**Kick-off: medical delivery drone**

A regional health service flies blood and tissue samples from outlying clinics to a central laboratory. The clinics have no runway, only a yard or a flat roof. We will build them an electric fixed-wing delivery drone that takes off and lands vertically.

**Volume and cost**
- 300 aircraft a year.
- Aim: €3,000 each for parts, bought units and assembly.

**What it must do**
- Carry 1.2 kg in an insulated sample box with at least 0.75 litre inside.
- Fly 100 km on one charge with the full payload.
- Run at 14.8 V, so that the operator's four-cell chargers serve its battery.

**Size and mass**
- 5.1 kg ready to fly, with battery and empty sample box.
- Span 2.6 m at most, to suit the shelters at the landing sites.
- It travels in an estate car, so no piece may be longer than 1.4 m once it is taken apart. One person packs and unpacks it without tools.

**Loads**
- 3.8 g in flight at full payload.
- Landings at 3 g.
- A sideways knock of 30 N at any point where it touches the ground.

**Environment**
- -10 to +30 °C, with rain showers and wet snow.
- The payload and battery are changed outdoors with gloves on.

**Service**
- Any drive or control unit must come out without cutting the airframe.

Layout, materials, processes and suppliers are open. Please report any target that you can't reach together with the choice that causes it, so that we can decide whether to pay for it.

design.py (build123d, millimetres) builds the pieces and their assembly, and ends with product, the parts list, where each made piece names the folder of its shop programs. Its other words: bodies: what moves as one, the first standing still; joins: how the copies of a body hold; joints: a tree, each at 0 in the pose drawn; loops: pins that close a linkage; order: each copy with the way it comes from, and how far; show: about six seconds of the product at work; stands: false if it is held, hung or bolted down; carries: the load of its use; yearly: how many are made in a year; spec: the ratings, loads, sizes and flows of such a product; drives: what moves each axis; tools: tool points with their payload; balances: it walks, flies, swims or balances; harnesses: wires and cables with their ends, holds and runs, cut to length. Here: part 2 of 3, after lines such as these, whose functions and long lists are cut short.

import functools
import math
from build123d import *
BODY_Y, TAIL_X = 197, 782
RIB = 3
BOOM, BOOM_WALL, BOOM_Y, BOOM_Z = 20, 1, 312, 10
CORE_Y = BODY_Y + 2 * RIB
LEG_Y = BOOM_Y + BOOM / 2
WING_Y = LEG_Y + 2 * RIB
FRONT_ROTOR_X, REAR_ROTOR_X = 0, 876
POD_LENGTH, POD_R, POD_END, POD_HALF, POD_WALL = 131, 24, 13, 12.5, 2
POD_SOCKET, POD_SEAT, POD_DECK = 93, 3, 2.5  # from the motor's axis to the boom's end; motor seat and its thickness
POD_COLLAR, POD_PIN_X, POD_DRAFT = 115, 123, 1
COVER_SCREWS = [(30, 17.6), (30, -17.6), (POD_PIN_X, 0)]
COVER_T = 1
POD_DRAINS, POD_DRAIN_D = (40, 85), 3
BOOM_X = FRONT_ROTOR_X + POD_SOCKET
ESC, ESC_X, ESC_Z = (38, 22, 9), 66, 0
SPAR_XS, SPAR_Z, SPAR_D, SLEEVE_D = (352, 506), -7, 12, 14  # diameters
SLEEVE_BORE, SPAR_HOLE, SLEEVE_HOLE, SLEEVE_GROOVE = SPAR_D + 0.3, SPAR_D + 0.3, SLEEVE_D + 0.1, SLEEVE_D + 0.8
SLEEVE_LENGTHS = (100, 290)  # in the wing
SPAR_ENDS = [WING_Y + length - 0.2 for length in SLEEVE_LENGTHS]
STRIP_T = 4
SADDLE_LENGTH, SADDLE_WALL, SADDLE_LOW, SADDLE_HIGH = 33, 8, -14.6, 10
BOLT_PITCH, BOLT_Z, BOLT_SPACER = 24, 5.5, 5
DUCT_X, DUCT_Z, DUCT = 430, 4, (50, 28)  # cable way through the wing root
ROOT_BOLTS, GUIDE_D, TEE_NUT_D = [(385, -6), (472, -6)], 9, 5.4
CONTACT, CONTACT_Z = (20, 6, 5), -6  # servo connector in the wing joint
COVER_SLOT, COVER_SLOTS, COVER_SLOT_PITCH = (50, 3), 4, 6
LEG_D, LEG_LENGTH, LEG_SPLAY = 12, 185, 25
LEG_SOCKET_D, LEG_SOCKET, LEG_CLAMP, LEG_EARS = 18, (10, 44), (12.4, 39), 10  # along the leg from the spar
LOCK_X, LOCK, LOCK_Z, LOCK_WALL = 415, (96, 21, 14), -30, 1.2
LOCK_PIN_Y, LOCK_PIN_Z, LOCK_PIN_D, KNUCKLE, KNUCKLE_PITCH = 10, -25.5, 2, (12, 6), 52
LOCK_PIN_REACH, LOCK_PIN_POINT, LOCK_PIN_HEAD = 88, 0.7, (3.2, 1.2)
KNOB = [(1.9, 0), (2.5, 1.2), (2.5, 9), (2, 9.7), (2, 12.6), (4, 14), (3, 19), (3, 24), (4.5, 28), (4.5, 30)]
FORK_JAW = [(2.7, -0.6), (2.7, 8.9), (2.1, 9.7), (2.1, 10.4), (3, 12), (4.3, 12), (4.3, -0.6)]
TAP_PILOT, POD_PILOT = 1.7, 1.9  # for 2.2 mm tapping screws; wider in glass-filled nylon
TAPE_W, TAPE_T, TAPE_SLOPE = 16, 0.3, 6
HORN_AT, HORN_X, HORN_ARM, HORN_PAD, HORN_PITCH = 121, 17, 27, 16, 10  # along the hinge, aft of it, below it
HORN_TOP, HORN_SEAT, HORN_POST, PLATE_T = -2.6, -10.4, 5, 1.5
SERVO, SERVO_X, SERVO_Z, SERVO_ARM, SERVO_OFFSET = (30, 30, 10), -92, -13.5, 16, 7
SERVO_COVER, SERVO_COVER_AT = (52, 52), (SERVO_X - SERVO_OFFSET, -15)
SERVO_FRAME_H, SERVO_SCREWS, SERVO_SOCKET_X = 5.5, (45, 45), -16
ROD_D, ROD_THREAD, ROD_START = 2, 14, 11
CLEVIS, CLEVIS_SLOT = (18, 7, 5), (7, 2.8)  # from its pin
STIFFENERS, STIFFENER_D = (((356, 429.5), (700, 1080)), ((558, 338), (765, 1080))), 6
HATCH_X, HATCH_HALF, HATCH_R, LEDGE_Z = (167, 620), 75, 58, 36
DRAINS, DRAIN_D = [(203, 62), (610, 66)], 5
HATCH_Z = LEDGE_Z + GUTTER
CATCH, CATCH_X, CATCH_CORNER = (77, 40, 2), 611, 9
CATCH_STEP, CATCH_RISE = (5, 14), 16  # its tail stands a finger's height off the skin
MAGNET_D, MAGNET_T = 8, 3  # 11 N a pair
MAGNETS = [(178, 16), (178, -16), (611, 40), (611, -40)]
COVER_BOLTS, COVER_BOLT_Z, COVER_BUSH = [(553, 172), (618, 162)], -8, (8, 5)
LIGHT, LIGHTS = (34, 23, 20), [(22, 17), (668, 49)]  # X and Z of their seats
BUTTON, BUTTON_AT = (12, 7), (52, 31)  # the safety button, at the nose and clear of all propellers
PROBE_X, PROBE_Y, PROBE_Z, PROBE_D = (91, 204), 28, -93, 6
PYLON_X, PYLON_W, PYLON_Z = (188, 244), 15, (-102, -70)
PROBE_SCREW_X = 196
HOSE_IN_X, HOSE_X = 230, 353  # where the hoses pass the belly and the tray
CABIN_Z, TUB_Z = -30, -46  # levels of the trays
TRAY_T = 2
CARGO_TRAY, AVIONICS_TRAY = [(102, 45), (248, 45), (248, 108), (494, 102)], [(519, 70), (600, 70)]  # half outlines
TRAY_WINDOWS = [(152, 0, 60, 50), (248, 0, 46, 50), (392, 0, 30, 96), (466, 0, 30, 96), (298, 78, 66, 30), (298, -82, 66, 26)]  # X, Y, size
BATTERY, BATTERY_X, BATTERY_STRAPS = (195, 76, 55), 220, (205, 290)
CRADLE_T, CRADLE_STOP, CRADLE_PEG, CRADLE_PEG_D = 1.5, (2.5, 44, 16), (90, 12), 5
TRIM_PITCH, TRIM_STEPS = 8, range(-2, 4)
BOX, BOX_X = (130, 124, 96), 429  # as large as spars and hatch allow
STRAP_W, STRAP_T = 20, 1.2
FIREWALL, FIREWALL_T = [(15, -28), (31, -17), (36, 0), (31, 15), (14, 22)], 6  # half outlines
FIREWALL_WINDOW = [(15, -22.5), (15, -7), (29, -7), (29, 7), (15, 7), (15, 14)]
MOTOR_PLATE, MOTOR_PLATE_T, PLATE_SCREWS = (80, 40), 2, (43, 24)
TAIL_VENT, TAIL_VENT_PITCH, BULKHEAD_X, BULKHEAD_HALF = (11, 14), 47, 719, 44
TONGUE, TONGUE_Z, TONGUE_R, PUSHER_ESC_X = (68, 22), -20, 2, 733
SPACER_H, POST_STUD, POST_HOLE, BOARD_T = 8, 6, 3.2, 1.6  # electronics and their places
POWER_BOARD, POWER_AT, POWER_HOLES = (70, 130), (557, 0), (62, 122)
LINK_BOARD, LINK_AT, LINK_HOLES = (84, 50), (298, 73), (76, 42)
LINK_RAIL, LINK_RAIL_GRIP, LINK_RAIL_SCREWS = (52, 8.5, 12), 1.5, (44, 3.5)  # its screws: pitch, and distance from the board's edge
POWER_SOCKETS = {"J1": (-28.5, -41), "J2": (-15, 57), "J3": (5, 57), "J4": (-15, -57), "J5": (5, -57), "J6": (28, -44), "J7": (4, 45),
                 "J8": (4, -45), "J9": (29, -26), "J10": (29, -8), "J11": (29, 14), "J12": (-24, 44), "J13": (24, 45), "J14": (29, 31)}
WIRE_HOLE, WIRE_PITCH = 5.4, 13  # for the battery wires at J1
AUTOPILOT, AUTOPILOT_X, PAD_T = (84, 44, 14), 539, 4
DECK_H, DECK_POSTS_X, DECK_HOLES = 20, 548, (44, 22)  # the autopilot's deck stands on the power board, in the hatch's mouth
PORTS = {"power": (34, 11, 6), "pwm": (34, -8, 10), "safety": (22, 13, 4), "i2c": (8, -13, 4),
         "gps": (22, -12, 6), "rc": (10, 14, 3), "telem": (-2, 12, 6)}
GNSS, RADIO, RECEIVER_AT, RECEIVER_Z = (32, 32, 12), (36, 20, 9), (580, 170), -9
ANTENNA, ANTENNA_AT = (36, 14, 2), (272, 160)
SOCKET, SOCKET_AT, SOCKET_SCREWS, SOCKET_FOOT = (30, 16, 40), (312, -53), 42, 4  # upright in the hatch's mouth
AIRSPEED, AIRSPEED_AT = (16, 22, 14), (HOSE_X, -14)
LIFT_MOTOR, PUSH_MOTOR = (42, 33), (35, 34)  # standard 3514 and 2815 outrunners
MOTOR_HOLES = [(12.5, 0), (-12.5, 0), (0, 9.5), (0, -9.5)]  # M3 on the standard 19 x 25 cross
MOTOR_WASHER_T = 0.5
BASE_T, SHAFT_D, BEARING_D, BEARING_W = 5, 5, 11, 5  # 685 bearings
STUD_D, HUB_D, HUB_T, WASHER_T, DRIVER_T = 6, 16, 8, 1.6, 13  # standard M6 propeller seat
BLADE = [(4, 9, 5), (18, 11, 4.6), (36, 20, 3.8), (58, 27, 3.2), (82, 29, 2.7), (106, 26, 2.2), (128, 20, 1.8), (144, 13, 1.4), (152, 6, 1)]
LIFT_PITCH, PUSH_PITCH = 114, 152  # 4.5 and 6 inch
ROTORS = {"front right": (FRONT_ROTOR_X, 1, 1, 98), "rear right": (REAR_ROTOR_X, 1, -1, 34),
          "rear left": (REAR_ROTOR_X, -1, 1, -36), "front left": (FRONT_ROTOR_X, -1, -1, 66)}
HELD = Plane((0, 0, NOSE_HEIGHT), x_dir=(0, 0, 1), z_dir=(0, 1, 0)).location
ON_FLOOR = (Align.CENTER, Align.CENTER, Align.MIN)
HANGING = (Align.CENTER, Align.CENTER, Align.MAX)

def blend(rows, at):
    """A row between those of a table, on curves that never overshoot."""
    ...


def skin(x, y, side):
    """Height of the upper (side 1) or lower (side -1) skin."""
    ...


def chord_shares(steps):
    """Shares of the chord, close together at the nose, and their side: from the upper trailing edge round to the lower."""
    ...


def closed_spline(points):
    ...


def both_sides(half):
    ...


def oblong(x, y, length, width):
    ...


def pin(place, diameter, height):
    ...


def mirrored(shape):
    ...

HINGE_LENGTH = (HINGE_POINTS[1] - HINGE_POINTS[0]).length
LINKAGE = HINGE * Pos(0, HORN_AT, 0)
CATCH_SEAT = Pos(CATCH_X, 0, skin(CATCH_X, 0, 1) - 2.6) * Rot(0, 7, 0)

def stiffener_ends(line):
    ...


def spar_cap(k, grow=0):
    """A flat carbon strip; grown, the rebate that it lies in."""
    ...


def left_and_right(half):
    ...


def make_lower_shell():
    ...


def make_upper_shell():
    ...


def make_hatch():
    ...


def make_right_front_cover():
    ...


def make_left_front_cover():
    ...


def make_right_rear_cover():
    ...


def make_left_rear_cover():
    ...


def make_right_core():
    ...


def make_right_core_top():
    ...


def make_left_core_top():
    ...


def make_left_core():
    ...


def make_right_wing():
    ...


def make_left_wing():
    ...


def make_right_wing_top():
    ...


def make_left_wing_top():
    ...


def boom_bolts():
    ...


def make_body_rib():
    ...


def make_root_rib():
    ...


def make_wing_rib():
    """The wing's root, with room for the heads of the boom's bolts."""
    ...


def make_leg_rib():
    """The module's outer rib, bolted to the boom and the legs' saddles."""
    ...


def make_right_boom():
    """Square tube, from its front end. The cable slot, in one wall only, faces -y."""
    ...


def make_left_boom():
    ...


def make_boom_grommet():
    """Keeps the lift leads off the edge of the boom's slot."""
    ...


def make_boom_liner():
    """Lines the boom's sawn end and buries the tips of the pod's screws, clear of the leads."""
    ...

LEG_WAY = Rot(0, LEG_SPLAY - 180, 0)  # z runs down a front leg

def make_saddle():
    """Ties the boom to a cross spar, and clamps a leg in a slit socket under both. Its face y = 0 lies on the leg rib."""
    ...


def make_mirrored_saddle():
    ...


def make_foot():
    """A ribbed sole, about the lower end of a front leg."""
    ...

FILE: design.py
def pod_plan(inset, length):
    """The pod's outline: round the motor, and tapering toward the boom."""
    r, lean = POD_R - inset, math.atan2(POD_R - POD_END, POD_LENGTH)
    x, y = r * math.sin(lean), r * math.cos(lean)
    end = y - (length - x) * math.tan(lean)
    with BuildSketch() as plan:
        with BuildLine():
            ThreePointArc((x, y), (-r, 0), (x, -y))
            Polyline((x, -y), (length, -end), (length, end), (x, y))
        make_face()
    return plan.sketch


def make_motor_pod():
    """About the motor's axis, at the height of the boom's middle; the boom comes from +x."""
    floor, rim = -BOOM / 2 - 0.1, Plane.XY.offset(POD_HALF)
    with BuildPart() as pod:
        with BuildSketch(rim):
            add(pod_plan(0, POD_LENGTH))
        extrude(amount=-2 * POD_HALF, taper=POD_DRAFT)
        fillet(pod.edges().group_by(Axis.Z)[0].sort_by(Axis.X)[:3], 1.5)
        with BuildSketch(rim):
            add(pod_plan(POD_WALL, POD_COLLAR))
        extrude(amount=floor - POD_HALF, taper=POD_DRAFT, mode=Mode.SUBTRACT)
        fillet(pod.edges().filter_by_position(Axis.Z, floor - 0.01, floor + 0.01).sort_by(Axis.X)[:3], 0.8)
        with BuildSketch(Plane.XY.offset(floor)):  # motor seat
            Circle(POD_R - 1.3)
            with Locations((7, 0)):
                Rectangle(14, 2 * POD_R - 4.4)
        extrude(amount=POD_SEAT - floor, taper=POD_DRAFT)
        with BuildSketch(Plane.XY.offset(floor)):  # bosses for the cover
            with Locations(*COVER_SCREWS[:2]):
                Circle(2.4)
        extrude(amount=POD_HALF - floor, taper=0.6)
        with BuildSketch(Plane.XY.offset(floor)):  # rails under the controller, and the boom's end stop
            with Locations((ESC_X - 12, 0), (ESC_X + 12, 0), (POD_SOCKET - 0.9, 0)):
                Rectangle(1.8, ESC[1])
        extrude(amount=ESC_Z - floor, taper=POD_DRAFT)
        with BuildSketch(Plane.XY.offset(-POD_HALF)):  # the seat is cored out from below
            Circle(POD_R - 3.2)
        extrude(amount=POD_HALF + POD_SEAT - POD_DECK, taper=POD_DRAFT, mode=Mode.SUBTRACT)
        with BuildSketch(Plane.XY.offset(-POD_HALF)):
            with Locations((6, 0)):
                RectangleRounded(12, 2 * POD_R - 7.6, 1.5)
        extrude(amount=POD_HALF + POD_SEAT - POD_DECK, taper=POD_DRAFT, mode=Mode.SUBTRACT)
        with Locations((0, 0, POD_SEAT)):
            Cylinder(5, 10, mode=Mode.SUBTRACT)
            with Locations(*MOTOR_HOLES):
                Cylinder(1.7, 10, mode=Mode.SUBTRACT)
        for x, play in ((POD_COLLAR - 1, 0.1), (POD_LENGTH - 1.2, 0.42), (POD_LENGTH, 1.4)):  # collar with its lead-in
            with BuildSketch(Plane.YZ.offset(x)):
                Rectangle(BOOM + play, BOOM + play)
        loft(ruled=True, mode=Mode.SUBTRACT)
        with Locations(*((x, y, POD_HALF) for x, y in COVER_SCREWS[:2])):
            Cylinder(POD_PILOT / 2, 7, align=HANGING, mode=Mode.SUBTRACT)
        with Locations((POD_PIN_X, 0, 0)):
            Cylinder(POD_PILOT / 2, 40, mode=Mode.SUBTRACT)
        with Locations(*((x, 0, floor) for x in POD_DRAINS)):
            Cylinder(POD_DRAIN_D / 2, 8, mode=Mode.SUBTRACT)
    return pod.part


def make_pod_cover():
    with BuildPart() as cover:
        with BuildSketch() as plan:
            add(pod_plan(1, POD_LENGTH - 2))
            Circle(POD_R - 1.5, mode=Mode.SUBTRACT)
            with Locations((-15, 0)):
                Rectangle(56, 60, mode=Mode.SUBTRACT)
            fillet(plan.vertices().group_by(Axis.X)[-1], 4)
            with Locations((ESC_X + 3, 0)), GridLocations(0, COVER_SLOT_PITCH, 1, COVER_SLOTS):  # cooling slots
                SlotOverall(*COVER_SLOT, mode=Mode.SUBTRACT)
            with Locations(*COVER_SCREWS):
                Circle(1.2, mode=Mode.SUBTRACT)
        extrude(amount=COVER_T)
    return cover.part


# ---------------------------------------------------------------- Wing lock and elevon linkage

def lock_bar(side, cheeks):
    """A hollow bar from y = 0 toward that side, with two cross walls so far apart at each knuckle."""
    with BuildPart() as bar:
        with Locations((0, side * LOCK[1] / 2, 0)):
            Box(*LOCK, align=ON_FLOOR)
        fillet(bar.edges().filter_by(Axis.Z), 2)
        with Locations((0, side * LOCK[1] / 2, LOCK_WALL)):
            Box(LOCK[0] - 2 * LOCK_WALL, LOCK[1] - 2 * LOCK_WALL, LOCK[2], align=ON_FLOOR, mode=Mode.SUBTRACT)
            with GridLocations(KNUCKLE_PITCH, 0, 2, 1), GridLocations(cheeks, 0, 2, 1):
                Box(3, LOCK[1], LOCK[2] - 4, align=ON_FLOOR)
    return bar.part


def make_lock_keeper():
    """The right wing's bar. The pin enters from behind only; the front wall is closed."""
    height = LOCK_PIN_Z - LOCK_Z
    with BuildPart() as keeper:
        add(lock_bar(1, KNUCKLE[0] + 3.6))
        with Locations((0, 0, height)), GridLocations(KNUCKLE_PITCH, 0, 2, 1):
            Box(KNUCKLE[0] + 0.6, 8, 2 * (height - LOCK_WALL), mode=Mode.SUBTRACT)
        with Locations((2 * LOCK_WALL, LOCK_PIN_Y, height)):
            Cylinder(LOCK_PIN_D / 2 + 0.15, LOCK[0], rotation=(0, 90, 0), mode=Mode.SUBTRACT)
        chamfer(keeper.faces().sort_by(Axis.X)[-1].inner_wires()[0].edges(), 0.4)
        with BuildSketch(Plane.XY.offset(height)):
            with Locations((LOCK[0] / 2, LOCK_PIN_Y)):
                for s in (1, -1):
                    Polygon(*((x, s * r) for r, x in FORK_JAW[::s]), align=None)
        extrude(amount=3, both=True)
    return keeper.part


def make_left_lock_keeper():
    return mirrored(make_lock_keeper())


def make_lock_tongue():
    """The module's bar. Its knuckles are countersunk, so that the pointed pin draws the wing home."""
    height, reach, hole = LOCK_PIN_Z - LOCK_Z, WING_Y + LOCK_PIN_Y - LEG_Y, LOCK_PIN_D / 2 + 0.15
    with BuildPart() as tongue:
        add(lock_bar(-1, KNUCKLE[0] - 3))
        with BuildSketch(Plane.XZ):
            with Locations((0, height)), GridLocations(KNUCKLE_PITCH, 0, 2, 1):
                Rectangle(*KNUCKLE)
        extrude(amount=-reach - 5)
        chamfer(tongue.edges().group_by(Axis.Y)[-1], 1)
        with Locations((0, reach, height)):
            Cylinder(hole, LOCK[0], rotation=(0, 90, 0), mode=Mode.SUBTRACT)
            with GridLocations(KNUCKLE_PITCH, 0, 2, 1), PolarLocations(KNUCKLE[0] / 2, 2):
                Cone(hole, hole + 1, 3, rotation=(0, 90, 0), align=HANGING, mode=Mode.SUBTRACT)
    return tongue.part


PUSHROD_LENGTH = math.hypot(SERVO_X, SERVO_Z - SERVO_ARM + HORN_ARM)  # between the clevis pins
ROD_LENGTH = round(PUSHROD_LENGTH) - 2 * ROD_START
KNOB_LENGTH = KNOB[-1][1]


def make_lock_pin():
    """Pointed wire with an upset head; z = 0 is the keeper's rear face."""
    r, (head, thick) = LOCK_PIN_D / 2, LOCK_PIN_HEAD
    return turned((0, -LOCK_PIN_REACH), (r - LOCK_PIN_POINT, -LOCK_PIN_REACH), (r, LOCK_PIN_POINT - LOCK_PIN_REACH), (r, KNOB_LENGTH - thick),
                  (head / 2, KNOB_LENGTH - thick), (head / 2, KNOB_LENGTH), (0, KNOB_LENGTH))


def make_lock_knob():
    bore, seat, depth = LOCK_PIN_D / 2 + 0.05, LOCK_PIN_HEAD[0] / 2 + 0.2, KNOB_LENGTH - LOCK_PIN_HEAD[1]
    return turned((bore, 0), *KNOB, (seat, KNOB_LENGTH), (seat, depth), (bore, depth))


def make_pushrod():
    """Straight, with an M2 thread at each end."""
    return pin((0, 0, 0), ROD_D, ROD_LENGTH)


def make_clevis():
    """About its pin, which screws through the lower cheek and is locked there by a nut; the rod comes from +x."""
    length, width, height = CLEVIS
    with BuildPart() as clevis:
        with BuildSketch():
            Circle(height / 2)
            Rectangle(CLEVIS_SLOT[0] + 2, height, align=(Align.MIN, Align.CENTER))
        extrude(amount=width / 2, both=True)
        Cylinder(height / 2 - 0.25, length, rotation=(0, 90, 0), align=ON_FLOOR)
        Box(2 * CLEVIS_SLOT[0], height, CLEVIS_SLOT[1], mode=Mode.SUBTRACT)
        Cylinder(ROD_D / 2, length, rotation=(0, 90, 0), align=ON_FLOOR, mode=Mode.SUBTRACT)
        Hole(ROD_D / 2)
        Cylinder(ROD_D / 2 + 0.05, width, align=ON_FLOOR, mode=Mode.SUBTRACT)
    return clevis.part


def make_horn():
    """About the hinge line; the pushrod's hole lies square below it."""
    with BuildPart() as horn:
        with BuildSketch(Plane.XY.offset(HORN_SEAT)):
            with Locations((HORN_X, 0)):
                RectangleRounded(HORN_PAD, HORN_PAD, 2.5)
        extrude(amount=-4)
        with Locations((HORN_X, 0, HORN_TOP)), GridLocations(HORN_PITCH, HORN_PITCH, 2, 2):  # posts through the foam
            Cylinder(HORN_POST / 2, HORN_TOP - HORN_SEAT, align=HANGING)
            Hole(TAP_PILOT / 2)
        with BuildSketch(Plane.XZ):
            Polygon((10, HORN_SEAT - 3), (-2, 2.5 - HORN_ARM), (1.5, -3 - HORN_ARM), (24, HORN_SEAT - 3), align=None)
            with Locations((0, -HORN_ARM)):
                Circle(3.5)
                Circle(ROD_D / 2 + 0.1, mode=Mode.SUBTRACT)
        extrude(amount=1.25, both=True)
    return horn.part


def flat_plate(length, width, thickness, radius, holes=(), hole_d=0):
    with BuildPart() as plate:
        with BuildSketch():
            RectangleRounded(length, width, radius)
            if holes:
                with GridLocations(*holes, 2, 2):
                    Circle(hole_d / 2, mode=Mode.SUBTRACT)
        extrude(amount=thickness)
    return plate.part


def make_horn_plate():
    return flat_plate(HORN_PAD, HORN_PAD, PLATE_T, 2.5, (HORN_PITCH, HORN_PITCH), 2.4)


def make_servo_frame():
    """Bonded into the wing; it takes the cover's screws."""
    with BuildPart() as frame:
        with BuildSketch():
            RectangleRounded(*SERVO_COVER, 4)
            Rectangle(SERVO_COVER[0] - 5, SERVO_COVER[1] - 5, mode=Mode.SUBTRACT)
            with GridLocations(*SERVO_SCREWS, 2, 2):
                Circle(2.8)
                Circle(TAP_PILOT / 2, mode=Mode.SUBTRACT)
        extrude(amount=SERVO_FRAME_H)
        with Locations((0, 0, 2)):  # way for the lead
            Box(SERVO[0], SERVO_COVER[1], SERVO_FRAME_H, align=ON_FLOOR, mode=Mode.SUBTRACT)
    return frame.part


def make_servo_cover():
    """The servo is bonded to it, and comes out with it."""
    with BuildPart() as cover:
        with BuildSketch():
            RectangleRounded(*SERVO_COVER, 4)
            with GridLocations(*SERVO_SCREWS, 2, 2):
                Circle(1.2, mode=Mode.SUBTRACT)
            with Locations((SERVO_OFFSET, -SERVO_COVER_AT[1])):  # window for the arm
                RectangleRounded(26, 7, 2, mode=Mode.SUBTRACT)
        extrude(amount=PLATE_T)
    return cover.part


def make_hinge_tape():
    return flat_plate(TAPE_W, round(HINGE_LENGTH) - 8, TAPE_T, 1)


def make_short_strip():
    return flat_plate(SLEEVE_GROOVE + 0.2, SLEEVE_LENGTHS[0] - RIB, STRIP_T, 1)


def make_long_strip():
    return flat_plate(SLEEVE_GROOVE + 0.2, SLEEVE_LENGTHS[1] - RIB, STRIP_T, 1)


# ---------------------------------------------------------------- Fittings of the body

def make_hatch_catch():
    """Bonded to the hatch; a finger under its raised tail pulls the hatch off its magnets."""
    length, width, thick = CATCH
    underside = [(-length / 2, 0), (CATCH_STEP[0], 0), (CATCH_STEP[1], CATCH_RISE), (length / 2, CATCH_RISE)]
    with BuildPart() as catch:
        with BuildSketch(Plane.XZ):
            Polygon(*underside, *((x - thick * (x in CATCH_STEP), z + thick) for x, z in reversed(underside)), align=None)
        extrude(amount=width, both=True)
        with BuildSketch() as plan:
            Rectangle(length, width)
            chamfer(plan.vertices().group_by(Axis.X)[-1], CATCH_CORNER)
            fillet(plan.vertices(), 3)
        extrude(amount=CATCH_RISE + thick, mode=Mode.INTERSECT)
    return catch.part


LINK_POSTS = oblong(*LINK_AT, *LINK_HOLES)[:2]  # the inboard pair, in the hatch's mouth
LINK_EDGE = LINK_AT[1] + LINK_BOARD[1] / 2
RAIL_SCREWS = [(LINK_AT[0] + s * LINK_RAIL_SCREWS[0] / 2, LINK_EDGE + LINK_RAIL_SCREWS[1]) for s in (-1, 1)]
SOCKET_BOLTS = [(SOCKET_AT[0] + s * SOCKET_SCREWS / 2, SOCKET_AT[1]) for s in (-1, 1)]


def make_cargo_tray():
    """Floor of the battery and payload bays."""
    with BuildPart() as tray:
        with BuildSketch() as plan:
            Polygon(*both_sides(CARGO_TRAY)[::-1], align=None)
            fillet(plan.vertices(), 6)
            for xs, width in ((BATTERY_STRAPS, BATTERY[1]), ([BOX_X], BOX[1])):
                with Locations(*((x, 0) for x in xs)), GridLocations(0, width + STRAP_T, 1, 2):
                    SlotOverall(STRAP_W + 4, 3, mode=Mode.SUBTRACT)
            with Locations((HOSE_X, PROBE_Y - 4)):
                RectangleRounded(16, 22, 5, mode=Mode.SUBTRACT)
            for x, y, length, width in TRAY_WINDOWS:
                with Locations((x, y)):
                    RectangleRounded(length, width, 8, mode=Mode.SUBTRACT)
            trim = both_sides([(BATTERY_X + CRADLE_PEG[0] + TRIM_PITCH * k, CRADLE_PEG[1]) for k in TRIM_STEPS])
            for places, size in ((trim, CRADLE_PEG_D + 0.2), (LINK_POSTS, POST_HOLE), (RAIL_SCREWS, 2.4), (SOCKET_BOLTS, TEE_NUT_D + 0.1)):
                with Locations(*places):
                    Circle(size / 2, mode=Mode.SUBTRACT)
        extrude(amount=TRAY_T)
    return tray.part


def make_avionics_tray():
    """Carries the power board."""
    with BuildPart() as tray:
        with BuildSketch() as plan:
            Polygon(*both_sides(AVIONICS_TRAY)[::-1], align=None)
            fillet(plan.vertices(), 5)
            with Locations(POWER_AT):
                RectangleRounded(42, 100, 8, mode=Mode.SUBTRACT)
                with GridLocations(*POWER_HOLES, 2, 2):
                    Circle(POST_HOLE / 2, mode=Mode.SUBTRACT)
        extrude(amount=TRAY_T)
    return tray.part


def make_battery_cradle():
    """A frame with a stop at each end of the pack; the straps hold both down on the tray."""
    length = BATTERY[0] + 1 + 2 * CRADLE_STOP[0]
    with BuildPart() as cradle:
        with BuildSketch():
            RectangleRounded(length, BATTERY[1] - 6, 5)
            RectangleRounded(length - 36, BATTERY[1] - 22, 8, mode=Mode.SUBTRACT)
        extrude(amount=CRADLE_T)
        with GridLocations(length - CRADLE_STOP[0], 0, 2, 1):
            Box(*CRADLE_STOP, align=ON_FLOOR)
        chamfer(cradle.edges().group_by(Axis.Z)[-1], 0.7)
        with Locations(*both_sides([CRADLE_PEG])):
            Cylinder(CRADLE_PEG_D / 2, TRAY_T, align=HANGING)
        chamfer(cradle.edges().group_by(Axis.Z)[0], 0.3)
    return cradle.part


def make_link_rail():
    """Holds the link board's outer edge, y = 0, in a groove: with two screws out, the board leaves by the hatch."""
    with BuildPart() as rail:
        with Locations((0, LINK_RAIL[1] / 2 - LINK_RAIL_GRIP, 0)):
            Box(*LINK_RAIL, align=ON_FLOOR)
            with Locations((0, 0, 2)):
                Box(2 * LINK_RAIL_SCREWS[0] - LINK_RAIL[0], *LINK_RAIL[1:], align=ON_FLOOR, mode=Mode.SUBTRACT)
        with BuildSketch(Plane.YZ):
            with Locations((0, SPACER_H + BOARD_T / 2 + 0.1)):
                half = BOARD_T / 2 + 0.1
                Polygon(*both_sides([(0.1, half), (-1, half), (-LINK_RAIL_GRIP, half + 0.5)]), align=None)
        extrude(amount=LINK_RAIL[0], both=True, mode=Mode.SUBTRACT)
        with Locations((0, LINK_RAIL_SCREWS[1], 0)), GridLocations(LINK_RAIL_SCREWS[0], 0, 2, 1):
            Hole(TAP_PILOT / 2)
    return rail.part


def deck_plate(inset, thickness, hole_d):
    with BuildPart() as plate:
        add(flat_plate(AUTOPILOT[0] - 2 * inset, AUTOPILOT[1] - 2 * inset, thickness, 4))
        with Locations((DECK_POSTS_X - AUTOPILOT_X, 0)), GridLocations(*DECK_HOLES, 2, 2):
            Hole(hole_d / 2)
    return plate.part


def make_autopilot_deck():
    return deck_plate(0, TRAY_T, POST_HOLE)


def make_damping_pad():
    return deck_plate(2, PAD_T, 7)


def make_power_board():
    with BuildPart() as board:
        add(flat_plate(*POWER_BOARD, BOARD_T, 3, POWER_HOLES, 3.2))
        with Locations(POWER_SOCKETS["J1"]), GridLocations(0, WIRE_PITCH, 1, 2):
            Hole(WIRE_HOLE / 2)
        with Locations((DECK_POSTS_X - POWER_AT[0], 0)), GridLocations(*DECK_HOLES, 2, 2):
            Hole(POST_HOLE / 2)
    return board.part


def make_link_board():
    return flat_plate(*LINK_BOARD, BOARD_T, 3, LINK_HOLES, 3.2)


def make_firewall():
    with BuildPart() as firewall:
        with BuildSketch():
            Polygon(*left_and_right(FIREWALL), align=None)
        extrude(amount=FIREWALL_T)
        with BuildSketch() as window:
            Polygon(*left_and_right(FIREWALL_WINDOW), align=None)
            fillet(window.vertices(), 3)
        extrude(amount=FIREWALL_T, mode=Mode.SUBTRACT)
        with GridLocations(*PLATE_SCREWS, 2, 2):
            Hole(1.1)
    return firewall.part


PUSHER_LEAD = (8.5, -8.5)  # where the leads leave the pusher's base


def motor_plate_face():
    """The flat part of the motor plate, down to where its tongue starts to bend."""
    with BuildSketch() as face:
        SlotOverall(*MOTOR_PLATE)
        with Locations((0, 0), PUSHER_LEAD):
            Circle(4.5, mode=Mode.SUBTRACT)
        with Locations(*MOTOR_HOLES):
            Circle(1.7, mode=Mode.SUBTRACT)
        with GridLocations(*PLATE_SCREWS, 2, 2):
            Circle(1.6, mode=Mode.SUBTRACT)
        with GridLocations(TAIL_VENT_PITCH, 0, 2, 1):
            RectangleRounded(*TAIL_VENT, 3, mode=Mode.SUBTRACT)
        with Locations((0, TONGUE_Z + TONGUE_R - 5)):
            Rectangle(TONGUE[1], 10, mode=Mode.SUBTRACT)
            with GridLocations(TONGUE[1] + MOTOR_PLATE_T, 0, 2, 1):  # reliefs
                SlotOverall(13, MOTOR_PLATE_T, rotation=90, mode=Mode.SUBTRACT)
    return face.sketch


def make_motor_plate():
    with BuildPart() as plate:
        extrude(motor_plate_face(), amount=MOTOR_PLATE_T)
        with BuildSketch(Plane.YZ):  # the tongue, bent forward
            with Locations((TONGUE_Z + TONGUE_R, -TONGUE_R)):
                Circle(TONGUE_R + MOTOR_PLATE_T)
                Circle(TONGUE_R, mode=Mode.SUBTRACT)
                Rectangle(10, 10, align=(Align.MAX, Align.MIN), mode=Mode.INTERSECT)
            with Locations((TONGUE_Z, -TONGUE_R)):
                Rectangle(MOTOR_PLATE_T, TONGUE[0] - TONGUE_R, align=Align.MAX)
        extrude(amount=TONGUE[1] / 2, both=True)
    return plate.part


def make_probe_pylon():
    """A hollow foot, from its front end. The hoses are led out through its bore and pushed on the probe in the open;
    then the probe slides back into the bore, where a set screw holds it."""
    length, height = PYLON_X[1] - PYLON_X[0], PYLON_Z[1] - PYLON_Z[0]
    with BuildPart() as pylon:
        with BuildSketch():
            with Locations((length / 2, 0)):
                SlotOverall(length, PYLON_W)
        extrude(amount=height)
        fillet(pylon.edges().group_by(Axis.Z)[0], 3)
        with BuildSketch(Plane.XY.offset(2)):
            with Locations((length / 2 + 7, 0)):
                RectangleRounded(length - 17, PYLON_W - 2.4, 6)
        extrude(amount=height, mode=Mode.SUBTRACT)
        with Locations((0, 0, PROBE_Z - PYLON_Z[0])):
            Cylinder(PROBE_D / 2 + 0.1, 40, rotation=(0, 90, 0), mode=Mode.SUBTRACT)
        with Locations((PROBE_SCREW_X - PYLON_X[0], 0, 0)):  # M3 heat-set insert
            Cylinder(2, PROBE_Z - PYLON_Z[0], align=ON_FLOOR, mode=Mode.SUBTRACT)
    return pylon.part


# ---------------------------------------------------------------- Bought units

def tube(outside, bore, length):
    with BuildPart() as piece:
        with BuildSketch():
            Circle(outside / 2)
            Circle(bore / 2, mode=Mode.SUBTRACT)
        extrude(amount=length)
    return piece.part


def bearing_heights(length):
    return 2, length - 7 - BEARING_W


def motor_base(diameter, length):
    """Foot and bearing tube of an outrunner."""
    with BuildPart() as base:
        Cylinder(diameter / 2, BASE_T, align=ON_FLOOR)
        Cylinder(7, length - 7, align=ON_FLOOR)
        Hole(4.5)
        low, high = bearing_heights(length)
        Cylinder(BEARING_D / 2, low + BEARING_W, align=ON_FLOOR, mode=Mode.SUBTRACT)
        with Locations((0, 0, high)):
            Cylinder(BEARING_D / 2, BEARING_W, align=ON_FLOOR, mode=Mode.SUBTRACT)
        with Locations(*MOTOR_HOLES):
            Hole(1.5)
        with PolarLocations(diameter / 2 - 5, 3, 45, 270):
            Hole(3)
    return base.part


def motor_stator(diameter, length):
    """Twelve wound teeth."""
    tip, stack = diameter / 2 - 3.5, length - 19
    with BuildPart() as stator:
        with BuildSketch(Plane.XY.offset(10)):
            Circle(tip)
            Circle(tip - 1, mode=Mode.SUBTRACT)
            with PolarLocations(tip, 12, 15):
                Rectangle(4, 1.5, mode=Mode.SUBTRACT)
            with PolarLocations((tip + 7.5) / 2, 12):
                Rectangle(tip - 8.5, 2)
            Circle(8.5)
            Circle(7, mode=Mode.SUBTRACT)
        extrude(amount=stack)
        with Locations((0, 0, 8)), PolarLocations((tip + 7.5) / 2, 12):
            Box(tip - 10.5, 4.2, stack + 4, align=ON_FLOOR)
    return stator.part


def motor_bell(diameter, length, stud):
    """Can with fourteen magnets, shaft, retaining collar and the propeller's M6 stud."""
    r = diameter / 2
    with BuildPart() as bell:
        with BuildSketch(Plane.XZ):
            shaft = SHAFT_D / 2 - 0.02
            Polygon((0, 0.6), (3.6, 0.6), (3.6, 1.95), (shaft, 1.95), (shaft, length - 6.95), (3.6, length - 6.95), (3.6, length - 5),
                    (r - 1.2, length - 5), (r - 1.2, BASE_T + 1.5), (r, BASE_T + 1.5), (r, length - 4), (r - 2, length - 2),
                    (HUB_D / 2, length - 1.5), (HUB_D / 2, length), (STUD_D / 2, length), (STUD_D / 2, length + stud - 0.6),
                    (STUD_D / 2 - 0.6, length + stud), (0, length + stud), align=None)
        revolve(axis=Axis.Z)
        with Locations((0, 0, 9)), PolarLocations(r - 2.1, 14):
            Box(2.2, 5.4, length - 17, align=ON_FLOOR)
        with Locations((0, 0, length - 6)), PolarLocations((r + 6) / 2, 6):
            Cylinder((r - 12) / 2, 5, align=ON_FLOOR, mode=Mode.SUBTRACT)
    return bell.part


def propeller(pitch, hand):
    """Two twisted blades; hand 1 blows toward -z when it turns anticlockwise."""
    sections = []
    for k in range(15):
        r = BLADE[0][0] + (BLADE[-1][0] - BLADE[0][0]) * k / 14
        chord, thick = blend(BLADE, r)
        angle = math.atan(pitch / (2 * math.pi * r)) * math.tanh(r / 42)
        outline = [(chord * (0.5 - u), side * (1.3 * thick * math.sqrt(u) * (1 - u) + 0.25 * u)) for u, side in chord_shares(6)]
        sections.append(closed_spline([(r, hand * (c * math.cos(angle) - t * math.sin(angle)), HUB_T / 2 + c * math.sin(angle) + t * math.cos(angle))
                                       for c, t in outline]))
    with BuildPart() as prop:
        Cylinder(HUB_D / 2, HUB_T, align=ON_FLOOR, rotation=(0, 0, 90))
        with PolarLocations(0, 2):
            add(Solid.make_loft(sections))
        Hole(STUD_D / 2 + 0.05)
    return prop.part


def turned(*profile):
    with BuildPart() as piece:
        with BuildSketch(Plane.XZ):
            Polygon(*profile, align=None)
        revolve(axis=Axis.Z)
    return piece.part


def make_spinner_nut():
    with BuildPart() as nut:
        with BuildSketch(Plane.XZ):
            with BuildLine():
                Polyline((0, 26), (0, 14), (3, 14), (3, 0), (7.5, 0), (7.5, 6))
                ThreePointArc((7.5, 6), (6.3, 16), (3, 25))
                Line((3, 25), (0, 26))
            make_face()
        revolve(axis=Axis.Z)
        with Locations((0, 0, 18)):  # tommy-bar hole
            Cylinder(1.25, 20, rotation=(90, 0, 0), mode=Mode.SUBTRACT)
    return nut.part


def make_speed_controller():
    with BuildPart() as esc:
        Box(*ESC, align=ON_FLOOR)
        fillet(esc.edges().filter_by(Axis.X), 1)
        with Locations((0, 0, ESC[2])), GridLocations(0, 3, 1, 6):  # heat sink
            Box(ESC[0] - 8, 1.6, 4, mode=Mode.SUBTRACT)
    return esc.part


def make_servo():
    """About the arm's hub; the shaft lies along y."""
    with BuildPart() as servo:
        with Locations((-SERVO_OFFSET, -SERVO[1] / 2 - 3, 0)):
            Box(*SERVO)
        fillet(servo.edges().filter_by(Axis.Y), 1)
        with BuildSketch(Plane.XZ.offset(3)):
            Circle(2.55)
        extrude(amount=8, mode=Mode.SUBTRACT)
        with Locations((SERVO_SOCKET_X, -SERVO[1] - 3, 0)):  # JST PH mouth
            Box(8, 9.2, 4.7, mode=Mode.SUBTRACT)
    return servo.part


def make_servo_arm():
    with BuildPart() as arm:
        with BuildSketch(Plane.XZ):
            Circle(4)
            SlotCenterPoint((0, -SERVO_ARM / 2), (0, -SERVO_ARM), 5.5)
            with Locations((0, -SERVO_ARM)):
                Circle(ROD_D / 2 + 0.05, mode=Mode.SUBTRACT)
        extrude(amount=1.25, both=True)
        with BuildSketch(Plane.XZ):
            Circle(2.5)
        extrude(amount=10.95)
    return arm.part


def make_wing_contact():
    """One half of a three-pin magnetic connector; its face is z = 0."""
    with BuildPart() as contact:
        with BuildSketch():
            SlotOverall(*CONTACT[:2])
        extrude(amount=CONTACT[2])
        with BuildSketch(Plane.XY.offset(RIB)):
            SlotOverall(CONTACT[0] + 2, CONTACT[1] + 2)
        extrude(amount=1)
    return contact.part


def case(size, radius, edge=1):
    with BuildPart() as unit:
        with BuildSketch():
            RectangleRounded(size[0], size[1], radius)
        extrude(amount=size[2])
        fillet(unit.edges().group_by(Axis.Z)[-1], edge)
    return unit.part


def gh_width(pins):
    return 1.25 * pins + 1.7  # mouth of a JST GH socket


def make_autopilot():
    with BuildPart() as unit:
        add(case(AUTOPILOT, 5, 2))
        for x, y, pins in PORTS.values():
            with Locations((x, y, AUTOPILOT[2])):
                Box(4.6, gh_width(pins), 3.2, align=HANGING, mode=Mode.SUBTRACT)
    return unit.part


def receiver(size, pins):
    """A small cased unit whose socket faces -y."""
    with BuildPart() as unit:
        add(case(size, 3))
        with Locations((0, -size[1] / 2, 5)):
            Box(gh_width(pins), 6.4, 4.6, mode=Mode.SUBTRACT)
    return unit.part


def make_airspeed_sensor():
    with BuildPart() as unit:
        add(case(AIRSPEED, 2))
        with Locations((0, AIRSPEED[1] / 2, 10)), GridLocations(4, 0, 2, 1):
            Cylinder(1, 6, rotation=(90, 0, 0))
        with Locations((0, -AIRSPEED[1] / 2, 9)):
            Box(gh_width(4), 6.4, 4.6, mode=Mode.SUBTRACT)
    return unit.part


def make_battery_socket():
    with BuildPart() as socket:
        add(case(SOCKET, 2))
        with BuildSketch():
            SlotCenterToCenter(SOCKET_SCREWS, SOCKET[1] - 4)
        extrude(amount=SOCKET_FOOT)
        with GridLocations(SOCKET_SCREWS, 0, 2, 1):
            Hole(2.15)
            Cylinder(TEE_NUT_D / 2 + 0.2, 3, mode=Mode.SUBTRACT)
        with Locations((0, 0, SOCKET[2])):  # AS150 mouth, with its two 7 mm contacts
            Box(25.2, 12.2, 14, align=HANGING, mode=Mode.SUBTRACT)
            with GridLocations(WIRE_PITCH, 0, 2, 1):
                Cylinder(4.75, 15, align=HANGING)
                Cylinder(3.5, 14, align=HANGING, mode=Mode.SUBTRACT)
    return socket.part


BATTERY_LEAD = (22, 14)  # middle of the strain relief on the pack's top


def make_battery():
    with BuildPart() as battery:
        Box(*BATTERY, align=ON_FLOOR)
        fillet(battery.edges(), 3)
        with Locations((*BATTERY_LEAD, BATTERY[2])):
            Box(20, 18, 15, align=ON_FLOOR)
    return battery.part

def make_sample_box():
    """Insulated box with its lid on."""
    with BuildPart() as box:
        add(case(BOX, 10, 3))
        with BuildSketch(Plane.XY.offset(BOX[2] - 16)):
            RectangleRounded(BOX[0] + 2, BOX[1] + 2, 11)
            RectangleRounded(BOX[0] - 2, BOX[1] - 2, 9, mode=Mode.SUBTRACT)
        extrude(amount=1, mode=Mode.SUBTRACT)
        with Locations((0, 0, 10)):
            Box(BOX[0] - 20, BOX[1] - 20, BOX[2] - 20, align=ON_FLOOR, mode=Mode.SUBTRACT)
    return box.part


def strap(width, height):
    """A hook-and-loop band round a load and the tray under it. It is threaded before the tray goes in, and stays there."""
    with BuildPart() as band:
        with BuildSketch(Plane.YZ):
            with Locations((0, (height - TRAY_T) / 2)):
                RectangleRounded(width + 2 * STRAP_T, height + TRAY_T + 2 * STRAP_T, 0.8 + STRAP_T)
                RectangleRounded(width, height + TRAY_T, 0.8, mode=Mode.SUBTRACT)
        extrude(amount=STRAP_W / 2, both=True)
    return band.part


def screw(diameter, length, head_d, head_h, point=False):
    """A round-headed screw, about the face under its head."""
    r, tip = diameter / 2, 0.8 * diameter if point else 0.12 * diameter
    with BuildPart() as piece:
        add(turned((0, -length), (0.2 if point else r - tip, -length), (r, tip - length), (r, 0), (head_d / 2, 0), (head_d / 2, head_h), (0, head_h)))
        fillet(piece.edges().filter_by(GeomType.CIRCLE).sort_by(Axis.Z)[-1], min(0.7 * head_h, 0.22 * head_d))
        with BuildSketch(Plane.XY.offset(head_h)):
            if point:
                Rectangle(diameter, 0.5)
                Rectangle(0.5, diameter)
            else:
                RegularPolygon(0.35 * diameter, 6, major_radius=False)
        extrude(amount=-0.6 * head_h, mode=Mode.SUBTRACT)
    return piece.part


def hex_nut(thread_d, flats, height, collar=0):
    with BuildPart() as nut:
        with BuildSketch():
            RegularPolygon(flats / 2, 6, major_radius=False)
        extrude(amount=height)
        if collar:
            with Locations((0, 0, height)):
                Cone(0.47 * flats, 0.4 * flats, collar, align=ON_FLOOR)
        Hole(thread_d / 2)
    return nut.part


def make_propeller_nut():
    return hex_nut(STUD_D, 10, 5.2, 1.8)


def make_lock_nut():
    return hex_nut(3, 5.5, 2.4, 1.6)


def make_clevis_nut():
    return hex_nut(ROD_D, 4, 1.6, 0.6)


def make_rod_nut():
    return hex_nut(ROD_D, 4, 1.6)


def spar(length):
    with BuildPart() as piece:
        add(tube(SPAR_D, SPAR_D - 2, length))
        chamfer(piece.edges().filter_by(GeomType.CIRCLE).group_by(SortBy.RADIUS)[-1], 0.6)
    return piece.part


def stiffener(line):
    root, tip = stiffener_ends(line)
    return tube(STIFFENER_D, STIFFENER_D - 1, (tip - root).length)


def make_motor_bearing():
    return tube(BEARING_D, SHAFT_D, BEARING_W)


def make_magnet():
    return pin((0, 0, 0), MAGNET_D, MAGNET_T)


def make_cover_bush():
    return tube(COVER_BUSH[0], 3, COVER_BUSH[1])


def make_cover_bolt():
    return screw(3, 12, 6, 2.4)


def make_strobe():
    return case(LIGHT, 11, 9)


def make_pitot_probe():
    return tube(PROBE_D, 1, PROBE_X[1] - PROBE_X[0])


def make_body_sleeve():
    return tube(SLEEVE_D, SLEEVE_BORE, 2 * (BODY_Y + RIB))


def make_front_spar():
    return spar(2 * SPAR_ENDS[0])


def make_rear_spar():
    return spar(2 * SPAR_ENDS[1])


def standoff(height):
    """Hexagonal, with an M3 stud below and an M3 thread above."""
    with BuildPart() as post:
        with BuildSketch():
            RegularPolygon(2.75, 6, major_radius=False)
        extrude(amount=height)
        Cylinder(1.5, POST_STUD, align=HANGING)
        with Locations((0, 0, height)):
            Hole(1.5, POST_STUD)
    return post.part


def make_board_post():
    return standoff(SPACER_H)


def make_deck_post():
    return standoff(DECK_H)


def make_safety_button():
    r, height = BUTTON[0] / 2, BUTTON[1]
    return turned((0, 0), (r, 0), (r, height - 2), (r - 1.5, height - 1.5), (r - 2, height), (0, height))


def drain_length(k):
    return round(LEDGE_Z - skin(*DRAINS[k], -1))


def make_front_drain():
    return tube(DRAIN_D, DRAIN_D - 1, drain_length(0))


def make_rear_drain():
    return tube(DRAIN_D, DRAIN_D - 1, drain_length(1))


def make_guide_tube():
    return tube(GUIDE_D, GUIDE_D - 1, LEG_Y + RIB - CORE_Y)


def make_leg():
    return spar(LEG_LENGTH)


def make_leg_screw():
    return screw(3, 16, 5.7, 1.65)


def make_clevis_screw():
    return screw(ROD_D, 10, 3.8, 2)


def make_probe_screw():
    with BuildPart() as grub:
        add(turned((0, -6), (1.15, -6), (1.5, -5.65), (1.5, 0), (0, 0)))
        with BuildSketch():
            RegularPolygon(0.75, 6, major_radius=False)
        extrude(amount=-1.5, mode=Mode.SUBTRACT)
    return grub.part


def make_front_cap():
    return spar_cap(0)


def make_rear_cap():
    return spar_cap(1)


def make_board_screw():
    return screw(3, 6, 5.7, 1.65)


def make_satellite_receiver():
    return receiver(GNSS, 6)


def make_radio_receiver():
    return receiver(RADIO, 3)


def make_aerial():
    return case(ANTENNA, 1, 0.5)


def make_battery_strap():
    return strap(BATTERY[1], CRADLE_T + BATTERY[2])


def make_cargo_strap():
    return strap(*BOX[1:])


def make_plate_screw():
    return screw(2.9, 9.5, 5.5, 2.3, True)


def make_pusher_motor_base():
    return motor_base(*PUSH_MOTOR)


def make_pusher_stator():
    return motor_stator(*PUSH_MOTOR)


def make_pusher_bell():
    return motor_bell(*PUSH_MOTOR, DRIVER_T + HUB_T + 10)


def make_propeller_driver():
    return turned((3.05, 0), (11, 0), (11, 4), (7, 10), (7, DRIVER_T), (3.05, DRIVER_T))


def make_pusher_propeller():
    """Fitted with its +z side, and so its round leading edges, toward the nose."""
    return propeller(PUSH_PITCH, -1)


def make_insert():
    return turned((1.5, -5), (2, -5), (2, 0), (1.5, 0))


def make_boom_spacer():
    return tube(BOLT_SPACER, 3.2, BOOM - BOOM_WALL)


def make_boom_bolt():
    return screw(3, 30, 5.7, 1.65)


def make_tee_nut():
    return turned((2, -1.5), (7.5, -1.5), (7.5, 0), (TEE_NUT_D / 2, 0), (TEE_NUT_D / 2, RIB - 0.2), (2, RIB - 0.2))


def make_root_screw():
    return screw(4, 8, 7.6, 2.2)


def make_tapping_screw():
    return screw(2.2, 6.5, 4.2, 1.8, True)


def make_lift_motor_base():
    return motor_base(*LIFT_MOTOR)


def make_lift_stator():
    return motor_stator(*LIFT_MOTOR)


def make_lift_bell():
    return motor_bell(*LIFT_MOTOR, HUB_T + 10)


def make_motor_screw():
    return screw(3, 8, 5.7, 1.65)


def make_anticlockwise_propeller():
    return propeller(LIFT_PITCH, 1)


def make_clockwise_propeller():
    return propeller(LIFT_PITCH, -1)


def make_propeller_washer():
    return tube(12, 6.4, WASHER_T)


def make_short_sleeve():
    return tube(SLEEVE_D, SLEEVE_BORE, RIB + SLEEVE_LENGTHS[0])


def make_long_sleeve():
    return tube(SLEEVE_D, SLEEVE_BORE, RIB + SLEEVE_LENGTHS[1])


def make_front_stiffener():
    return stiffener(STIFFENERS[0])


def make_rear_stiffener():
    return stiffener(STIFFENERS[1])


def make_motor_washer():
    return tube(7, 3.2, MOTOR_WASHER_T)


# ---------------------------------------------------------------- Places

def pair(place, flip="y"):
    """A place on the right and its twin on the left, for a piece that is symmetric across that axis of its own.
    A flat piece gives its thickness as flip, and is turned over."""
    if not isinstance(flip, str):
        return [place, pair(place * Pos(0, 0, flip), "z")[1]]
    plane = Plane(place)
    origin, x_dir, z_dir = (Vector(v.X, -v.Y, v.Z) for v in (plane.origin, plane.x_dir, plane.z_dir))
    return [place, Plane(origin, x_dir=-x_dir if flip == "x" else x_dir, z_dir=-z_dir if flip == "z" else z_dir).location]


def pairs(places, flip="y"):
    """All places on the right, then all on the left."""
    return [pair(place, flip)[side] for side in (0, 1) for place in places]


def copies(piece, places):
    return [HELD * place * piece for place in places]


def inboard(x, y, z):
    """A place on the right whose z points inboard."""
    return Pos(x, y, z) * Rot(90, 0, 0)


def outboard(x, y, z):
    return Pos(x, y, z) * Rot(-90, 0, 0)


def corners(middle, size, z):
    return [Pos(x, y, z) for x, y in oblong(*middle, *size)]


PODS = [Pos(x, side * BOOM_Y, BOOM_Z) * Rot(0, 0, 0 if x == FRONT_ROTOR_X else 180) for x, side, _, _ in ROTORS.values()]
LIFT_MOTORS = [pod * Pos(0, 0, POD_SEAT) for pod in PODS]
LIFT_HUBS = [Pos(x, side * BOOM_Y, BOOM_Z + POD_SEAT + LIFT_MOTOR[1]) * Rot(0, 0, angle) for x, side, _, angle in ROTORS.values()]
KEEPERS = pair(Pos(LOCK_X, WING_Y, LOCK_Z))
LOCK_PINS = pair(Pos(LOCK_X + LOCK[0] / 2, WING_Y + LOCK_PIN_Y, LOCK_PIN_Z) * Rot(0, 90, 0))
SADDLES = pairs([Pos(x, LEG_Y, 0) for x in SPAR_XS], "x")
LEGS = pairs([Pos(x, BOOM_Y, SPAR_Z) * Rot(0, 0, turn) * LEG_WAY for x, turn in zip(SPAR_XS, (0, 180))])
FEET = [leg * Pos(0, 0, LEG_SOCKET[0] + LEG_LENGTH) * LEG_WAY.inverse() for leg in LEGS]
TAIL = Plane.YZ.offset(TAIL_X).location
PUSHER = TAIL * Pos(0, 0, MOTOR_PLATE_T)
PUSHER_HUB = PUSHER * Pos(0, 0, PUSH_MOTOR[1] + DRIVER_T)
SERVO_HUB = LINKAGE * Pos(SERVO_X, 0, SERVO_Z)
SERVO_SEAT = LINKAGE * Pos(*SERVO_COVER_AT, SERVO_Z - SERVO[2] / 2)
ARM_PIN, HORN_PIN = SERVO_HUB * Pos(0, 0, -SERVO_ARM), LINKAGE * Pos(0, 0, -HORN_ARM)
PUSHROD = ARM_PIN * Rot(0, math.degrees(math.atan2(SERVO_Z - SERVO_ARM + HORN_ARM, -SERVO_X)), 0)
CLEVISES = pairs([PUSHROD * outboard(0, 0, 0), PUSHROD * outboard(PUSHROD_LENGTH, 0, 0) * Rot(0, 0, 180)])
CARGO_Z, SHELF_Z = TUB_Z + TRAY_T, CABIN_Z + TRAY_T
BOARD_Z = SHELF_Z + SPACER_H
BATTERY_Z, DECK_Z = CARGO_Z + CRADLE_T, BOARD_Z + BOARD_T + DECK_H
AUTOPILOT_Z = DECK_Z + TRAY_T + PAD_T
BOARD_POSTS = [*corners(POWER_AT, POWER_HOLES, SHELF_Z), *(Pos(x, y, CARGO_Z) for x, y in LINK_POSTS)]
DECK_POSTS = corners((DECK_POSTS_X, 0), DECK_HOLES, BOARD_Z + BOARD_T)
PROBE_SCREW = Pos(PROBE_SCREW_X, PROBE_Y, PYLON_Z[0]) * Rot(180, 0, 0)

if __name__ == "__main__":
    front_tube, rear_tube = (stiffener_ends(line) for line in STIFFENERS)
    strips = [Pos(x, WING_Y + (length - RIB) / 2, SPAR_Z - SLEEVE_D / 2 - STRIP_T) for x, length in zip(SPAR_XS, SLEEVE_LENGTHS)]
    pod_screws = [*(Pos(x, y, POD_HALF + COVER_T) for x, y in COVER_SCREWS), Pos(POD_PIN_X, 0, -POD_HALF) * Rot(180, 0, 0)]
    under_decks = [motor * Pos(x, y, -POD_DECK - MOTOR_WASHER_T) for motor in LIFT_MOTORS for x, y in MOTOR_HOLES]
    assembly = Compound(children=[
        HELD * make_lower_shell(),  # Lower shell-1
        HELD * make_upper_shell(),  # Upper shell-1
        HELD * make_hatch(),  # Hatch-1
        HELD * CATCH_SEAT * make_hatch_catch(),  # Hatch catch-1
        *copies(make_magnet(), [Pos(x, y, z) for z in (HATCH_Z - MAGNET_T, HATCH_Z) for x, y in MAGNETS]),  # Magnet
        *copies(make_cover_bush(), pairs([Pos(x, y, 0) for x, y in COVER_BOLTS])),  # Cover bush
        *copies(make_cover_bolt(), pairs([Pos(x, y, COVER_BOLT_Z) * Rot(180, 0, 0) for x, y in COVER_BOLTS])),  # Cover bolt
        HELD * make_right_front_cover(),  # Right front cover-1
        HELD * make_left_front_cover(),  # Left front cover-1
        HELD * make_right_rear_cover(),  # Right rear cover-1
        HELD * make_left_rear_cover(),  # Left rear cover-1
        *copies(make_strobe(), [Pos(x, 0, z) for x, z in LIGHTS]),  # Strobe
        HELD * Pos(0, 0, TUB_Z) * make_cargo_tray(),  # Cargo tray-1
        HELD * Pos(0, 0, CABIN_Z) * make_avionics_tray(),  # Avionics tray-1
        HELD * Pos(BUTTON_AT[0], 0, BUTTON_AT[1]) * make_safety_button(),  # Safety button-1
        *copies(make_front_drain(), pair(Pos(*DRAINS[0], LEDGE_Z - drain_length(0)))),  # Front drain
        *copies(make_rear_drain(), pair(Pos(*DRAINS[1], LEDGE_Z - drain_length(1)))),  # Rear drain
        HELD * Pos(PYLON_X[0], PROBE_Y, PYLON_Z[0]) * make_probe_pylon(),  # Probe pylon-1
        HELD * Pos(PROBE_X[0], PROBE_Y, PROBE_Z) * Rot(0, 90, 0) * make_pitot_probe(),  # Pitot probe-1
        HELD * PROBE_SCREW * make_insert(),  # Probe insert-1
        HELD * PROBE_SCREW * make_probe_screw(),  # Probe screw-1
        *copies(make_body_sleeve(), [inboard(x, BODY_Y + RIB, SPAR_Z) for x in SPAR_XS]),  # Body sleeve
        HELD * inboard(SPAR_XS[0], SPAR_ENDS[0], SPAR_Z) * make_front_spar(),  # Front spar-1
        HELD * inboard(SPAR_XS[1], SPAR_ENDS[1], SPAR_Z) * make_rear_spar(),  # Rear spar-1
        *copies(make_body_rib(), pair(inboard(0, BODY_Y + RIB, 0), RIB)),  # Body rib
        *copies(make_root_rib(), pair(inboard(0, CORE_Y, 0), RIB)),  # Root rib

        *copies(make_board_post(), BOARD_POSTS),  # Board post
        *copies(make_deck_post(), DECK_POSTS),  # Deck post
        *copies(make_lock_nut(), [post * Pos(0, 0, -TRAY_T) * Rot(180, 0, 0) for post in BOARD_POSTS]),  # Post nut
        *copies(make_lock_nut(), [post * Pos(0, 0, -BOARD_T) * Rot(180, 0, 0) for post in DECK_POSTS]),  # Post nut
        *copies(make_board_screw(), [post * Pos(0, 0, SPACER_H + BOARD_T) for post in BOARD_POSTS]),  # Board screw
        *copies(make_board_screw(), [post * Pos(0, 0, DECK_H + TRAY_T) for post in DECK_POSTS]),  # Deck screw
        HELD * Pos(*POWER_AT, BOARD_Z) * make_power_board(),  # Power board-1
        HELD * Pos(*LINK_AT, CARGO_Z + SPACER_H) * make_link_board(),  # Link board-1
        HELD * Pos(LINK_AT[0], LINK_EDGE, CARGO_Z) * make_link_rail(),  # Link rail-1
        *copies(make_tapping_screw(), [Pos(x, y, TUB_Z) * Rot(180, 0, 0) for x, y in RAIL_SCREWS]),  # Rail screw
        HELD * Pos(AUTOPILOT_X, 0, DECK_Z) * make_autopilot_deck(),  # Autopilot deck-1
        HELD * Pos(AUTOPILOT_X, 0, DECK_Z + TRAY_T) * make_damping_pad(),  # Damping pad-1
        HELD * Pos(AUTOPILOT_X, 0, AUTOPILOT_Z) * make_autopilot(),  # Autopilot-1
        HELD * Pos(RECEIVER_AT[0], -RECEIVER_AT[1], RECEIVER_Z) * Rot(0, 0, 180) * make_satellite_receiver(),  # Satellite receiver-1
        HELD * Pos(*RECEIVER_AT, RECEIVER_Z) * make_radio_receiver(),  # Radio receiver-1
        HELD * Pos(*ANTENNA_AT, -1) * make_aerial(),  # Aerial-1
        HELD * Pos(*AIRSPEED_AT, CARGO_Z) * make_airspeed_sensor(),  # Airspeed sensor-1
        HELD * Pos(*SOCKET_AT, CARGO_Z) * make_battery_socket(),  # Battery socket-1
        *copies(make_root_screw(), [Pos(x, y, CARGO_Z + SOCKET_FOOT) for x, y in SOCKET_BOLTS]),  # Socket screw
        HELD * Pos(BATTERY_X, 0, CARGO_Z) * make_battery_cradle(),  # Battery cradle-1
        HELD * Pos(BATTERY_X, 0, BATTERY_Z) * make_battery(),  # Battery-1
        *copies(make_battery_strap(), [Pos(x, 0, CARGO_Z) for x in BATTERY_STRAPS]),  # Battery strap
        HELD * Pos(BOX_X, 0, CARGO_Z) * make_sample_box(),  # Sample box-1
        HELD * Pos(BOX_X, 0, CARGO_Z) * make_cargo_strap(),  # Cargo strap-1

        HELD * TAIL * Pos(0, 0, -FIREWALL_T) * make_firewall(),  # Firewall-1
        HELD * TAIL * make_motor_plate(),  # Motor plate-1
        *copies(make_plate_screw(), [PUSHER * at for at in corners((0, 0), PLATE_SCREWS, 0)]),  # Plate screw
        HELD * PUSHER * make_pusher_motor_base(),  # Pusher motor base-1
        HELD * PUSHER * make_pusher_stator(),  # Pusher stator-1
        *copies(make_motor_bearing(), [PUSHER * Pos(0, 0, z) for z in bearing_heights(PUSH_MOTOR[1])]),  # Pusher bearing
        HELD * PUSHER * make_pusher_bell(),  # Pusher bell-1
        HELD * PUSHER_HUB * Pos(0, 0, -DRIVER_T) * make_propeller_driver(),  # Propeller driver-1
        HELD * PUSHER_HUB * Pos(0, 0, HUB_T) * Rot(180, 0, 0) * make_pusher_propeller(),  # Pusher propeller-1
        HELD * PUSHER_HUB * Pos(0, 0, HUB_T) * make_spinner_nut(),  # Spinner nut-1

        HELD * make_right_core(),  # Right core-1
        HELD * make_left_core(),  # Left core-1
        HELD * make_right_core_top(),  # Right core top-1
        HELD * make_left_core_top(),  # Left core top-1
        HELD * Pos(BOOM_X, BOOM_Y, BOOM_Z) * make_right_boom(),  # Right boom-1
        HELD * Pos(BOOM_X, -BOOM_Y, BOOM_Z) * make_left_boom(),  # Left boom-1
        *copies(make_boom_grommet(), pair(outboard(DUCT_X, BOOM_Y - BOOM / 2, BOOM_Z))),  # Boom grommet
        *copies(make_boom_liner(), [pod * Pos(POD_SOCKET, 0, 0) for pod in PODS]),  # Boom liner
        *copies(make_leg_rib(), pair(inboard(0, LEG_Y + RIB, 0), RIB)),  # Leg rib
        *copies(make_saddle(), SADDLES[0::3]),  # Saddle
        *copies(make_mirrored_saddle(), SADDLES[1:3]),  # Mirrored saddle
        *copies(make_leg(), [leg * Pos(0, 0, LEG_SOCKET[0]) for leg in LEGS]),  # Leg
        *copies(make_foot(), FEET),  # Foot
        *copies(make_leg_screw(), [leg * outboard(LEG_CLAMP[0], LEG_EARS / 2, LEG_CLAMP[1]) for leg in LEGS]),  # Leg screw
        *copies(make_lock_nut(), [leg * inboard(LEG_CLAMP[0], -LEG_EARS / 2, LEG_CLAMP[1]) for leg in LEGS]),  # Leg nut
        *copies(make_insert(), pairs([inboard(x, LEG_Y - BOOM - SADDLE_WALL, z) for x, z in boom_bolts()])),  # Insert
        *copies(make_boom_spacer(), pairs([inboard(x, LEG_Y, z) for x, z in boom_bolts()])),  # Boom spacer
        *copies(make_boom_bolt(), pairs([outboard(x, LEG_Y + RIB, z) for x, z in boom_bolts()])),  # Boom bolt
        *copies(make_tee_nut(), [*pairs([outboard(x, BODY_Y, z) for x, z in ROOT_BOLTS]), *(Pos(x, y, TUB_Z) for x, y in SOCKET_BOLTS)]),  # Tee nut
        *copies(make_guide_tube(), pairs([outboard(x, CORE_Y, z) for x, z in ROOT_BOLTS])),  # Guide tube
        *copies(make_root_screw(), pairs([outboard(x, CORE_Y, z) for x, z in ROOT_BOLTS])),  # Root screw
        *copies(make_motor_pod(), PODS),  # Motor pod
        *copies(make_pod_cover(), [pod * Pos(0, 0, POD_HALF) for pod in PODS]),  # Pod cover
        *copies(make_tapping_screw(), [pod * at for pod in PODS for at in pod_screws]),  # Pod screw
        *copies(make_speed_controller(), [*(pod * Pos(ESC_X, 0, ESC_Z) for pod in PODS), Pos(PUSHER_ESC_X, 0, TONGUE_Z)]),  # Speed controller
        *copies(make_lift_motor_base(), LIFT_MOTORS),  # Lift motor base
        *copies(make_lift_stator(), LIFT_MOTORS),  # Lift stator
        *copies(make_motor_bearing(), [motor * Pos(0, 0, z) for motor in LIFT_MOTORS for z in bearing_heights(LIFT_MOTOR[1])]),  # Lift bearing
        *copies(make_lift_bell(), LIFT_MOTORS),  # Lift bell
        *copies(make_motor_washer(), under_decks),  # Motor washer
        *copies(make_motor_screw(), [seat * Rot(180, 0, 0) for seat in (*under_decks, *(TAIL * Pos(x, y, 0) for x, y in MOTOR_HOLES))]),  # Motor screw
        *copies(make_anticlockwise_propeller(), LIFT_HUBS[0::2]),  # Anticlockwise propeller
        *copies(make_clockwise_propeller(), LIFT_HUBS[1::2]),  # Clockwise propeller
        *copies(make_propeller_washer(), [hub * Pos(0, 0, HUB_T) for hub in LIFT_HUBS]),  # Propeller washer
        *copies(make_propeller_nut(), [hub * Pos(0, 0, HUB_T + WASHER_T) for hub in LIFT_HUBS]),  # Propeller nut
        HELD * KEEPERS[0] * make_lock_keeper(),  # Lock keeper-1
        HELD * KEEPERS[1] * make_left_lock_keeper(),  # Left lock keeper-1
        *copies(make_lock_tongue(), pair(Pos(LOCK_X, LEG_Y, LOCK_Z), "x")),  # Lock tongue
        *copies(make_lock_pin(), LOCK_PINS),  # Lock pin
        *copies(make_lock_knob(), LOCK_PINS),  # Lock knob
        *copies(make_wing_contact(), pairs([half(DUCT_X, LEG_Y + RIB, CONTACT_Z) for half in (inboard, outboard)])),  # Wing contact

        HELD * make_right_wing(),  # Right wing-1
        HELD * make_left_wing(),  # Left wing-1
        HELD * make_right_wing_top(),  # Right wing top-1
        HELD * make_left_wing_top(),  # Left wing top-1
        *copies(make_wing_rib(), pair(inboard(0, WING_Y, 0), RIB)),  # Wing rib
        *copies(make_short_sleeve(), pair(outboard(SPAR_XS[0], WING_Y - RIB, SPAR_Z))),  # Short sleeve
        *copies(make_long_sleeve(), pair(outboard(SPAR_XS[1], WING_Y - RIB, SPAR_Z))),  # Long sleeve
        *copies(make_short_strip(), pair(strips[0])),  # Short strip
        *copies(make_long_strip(), pair(strips[1])),  # Long strip
        *copies(make_front_stiffener(), pair(Plane(front_tube[0], z_dir=front_tube[1] - front_tube[0]).location)),  # Front stiffener
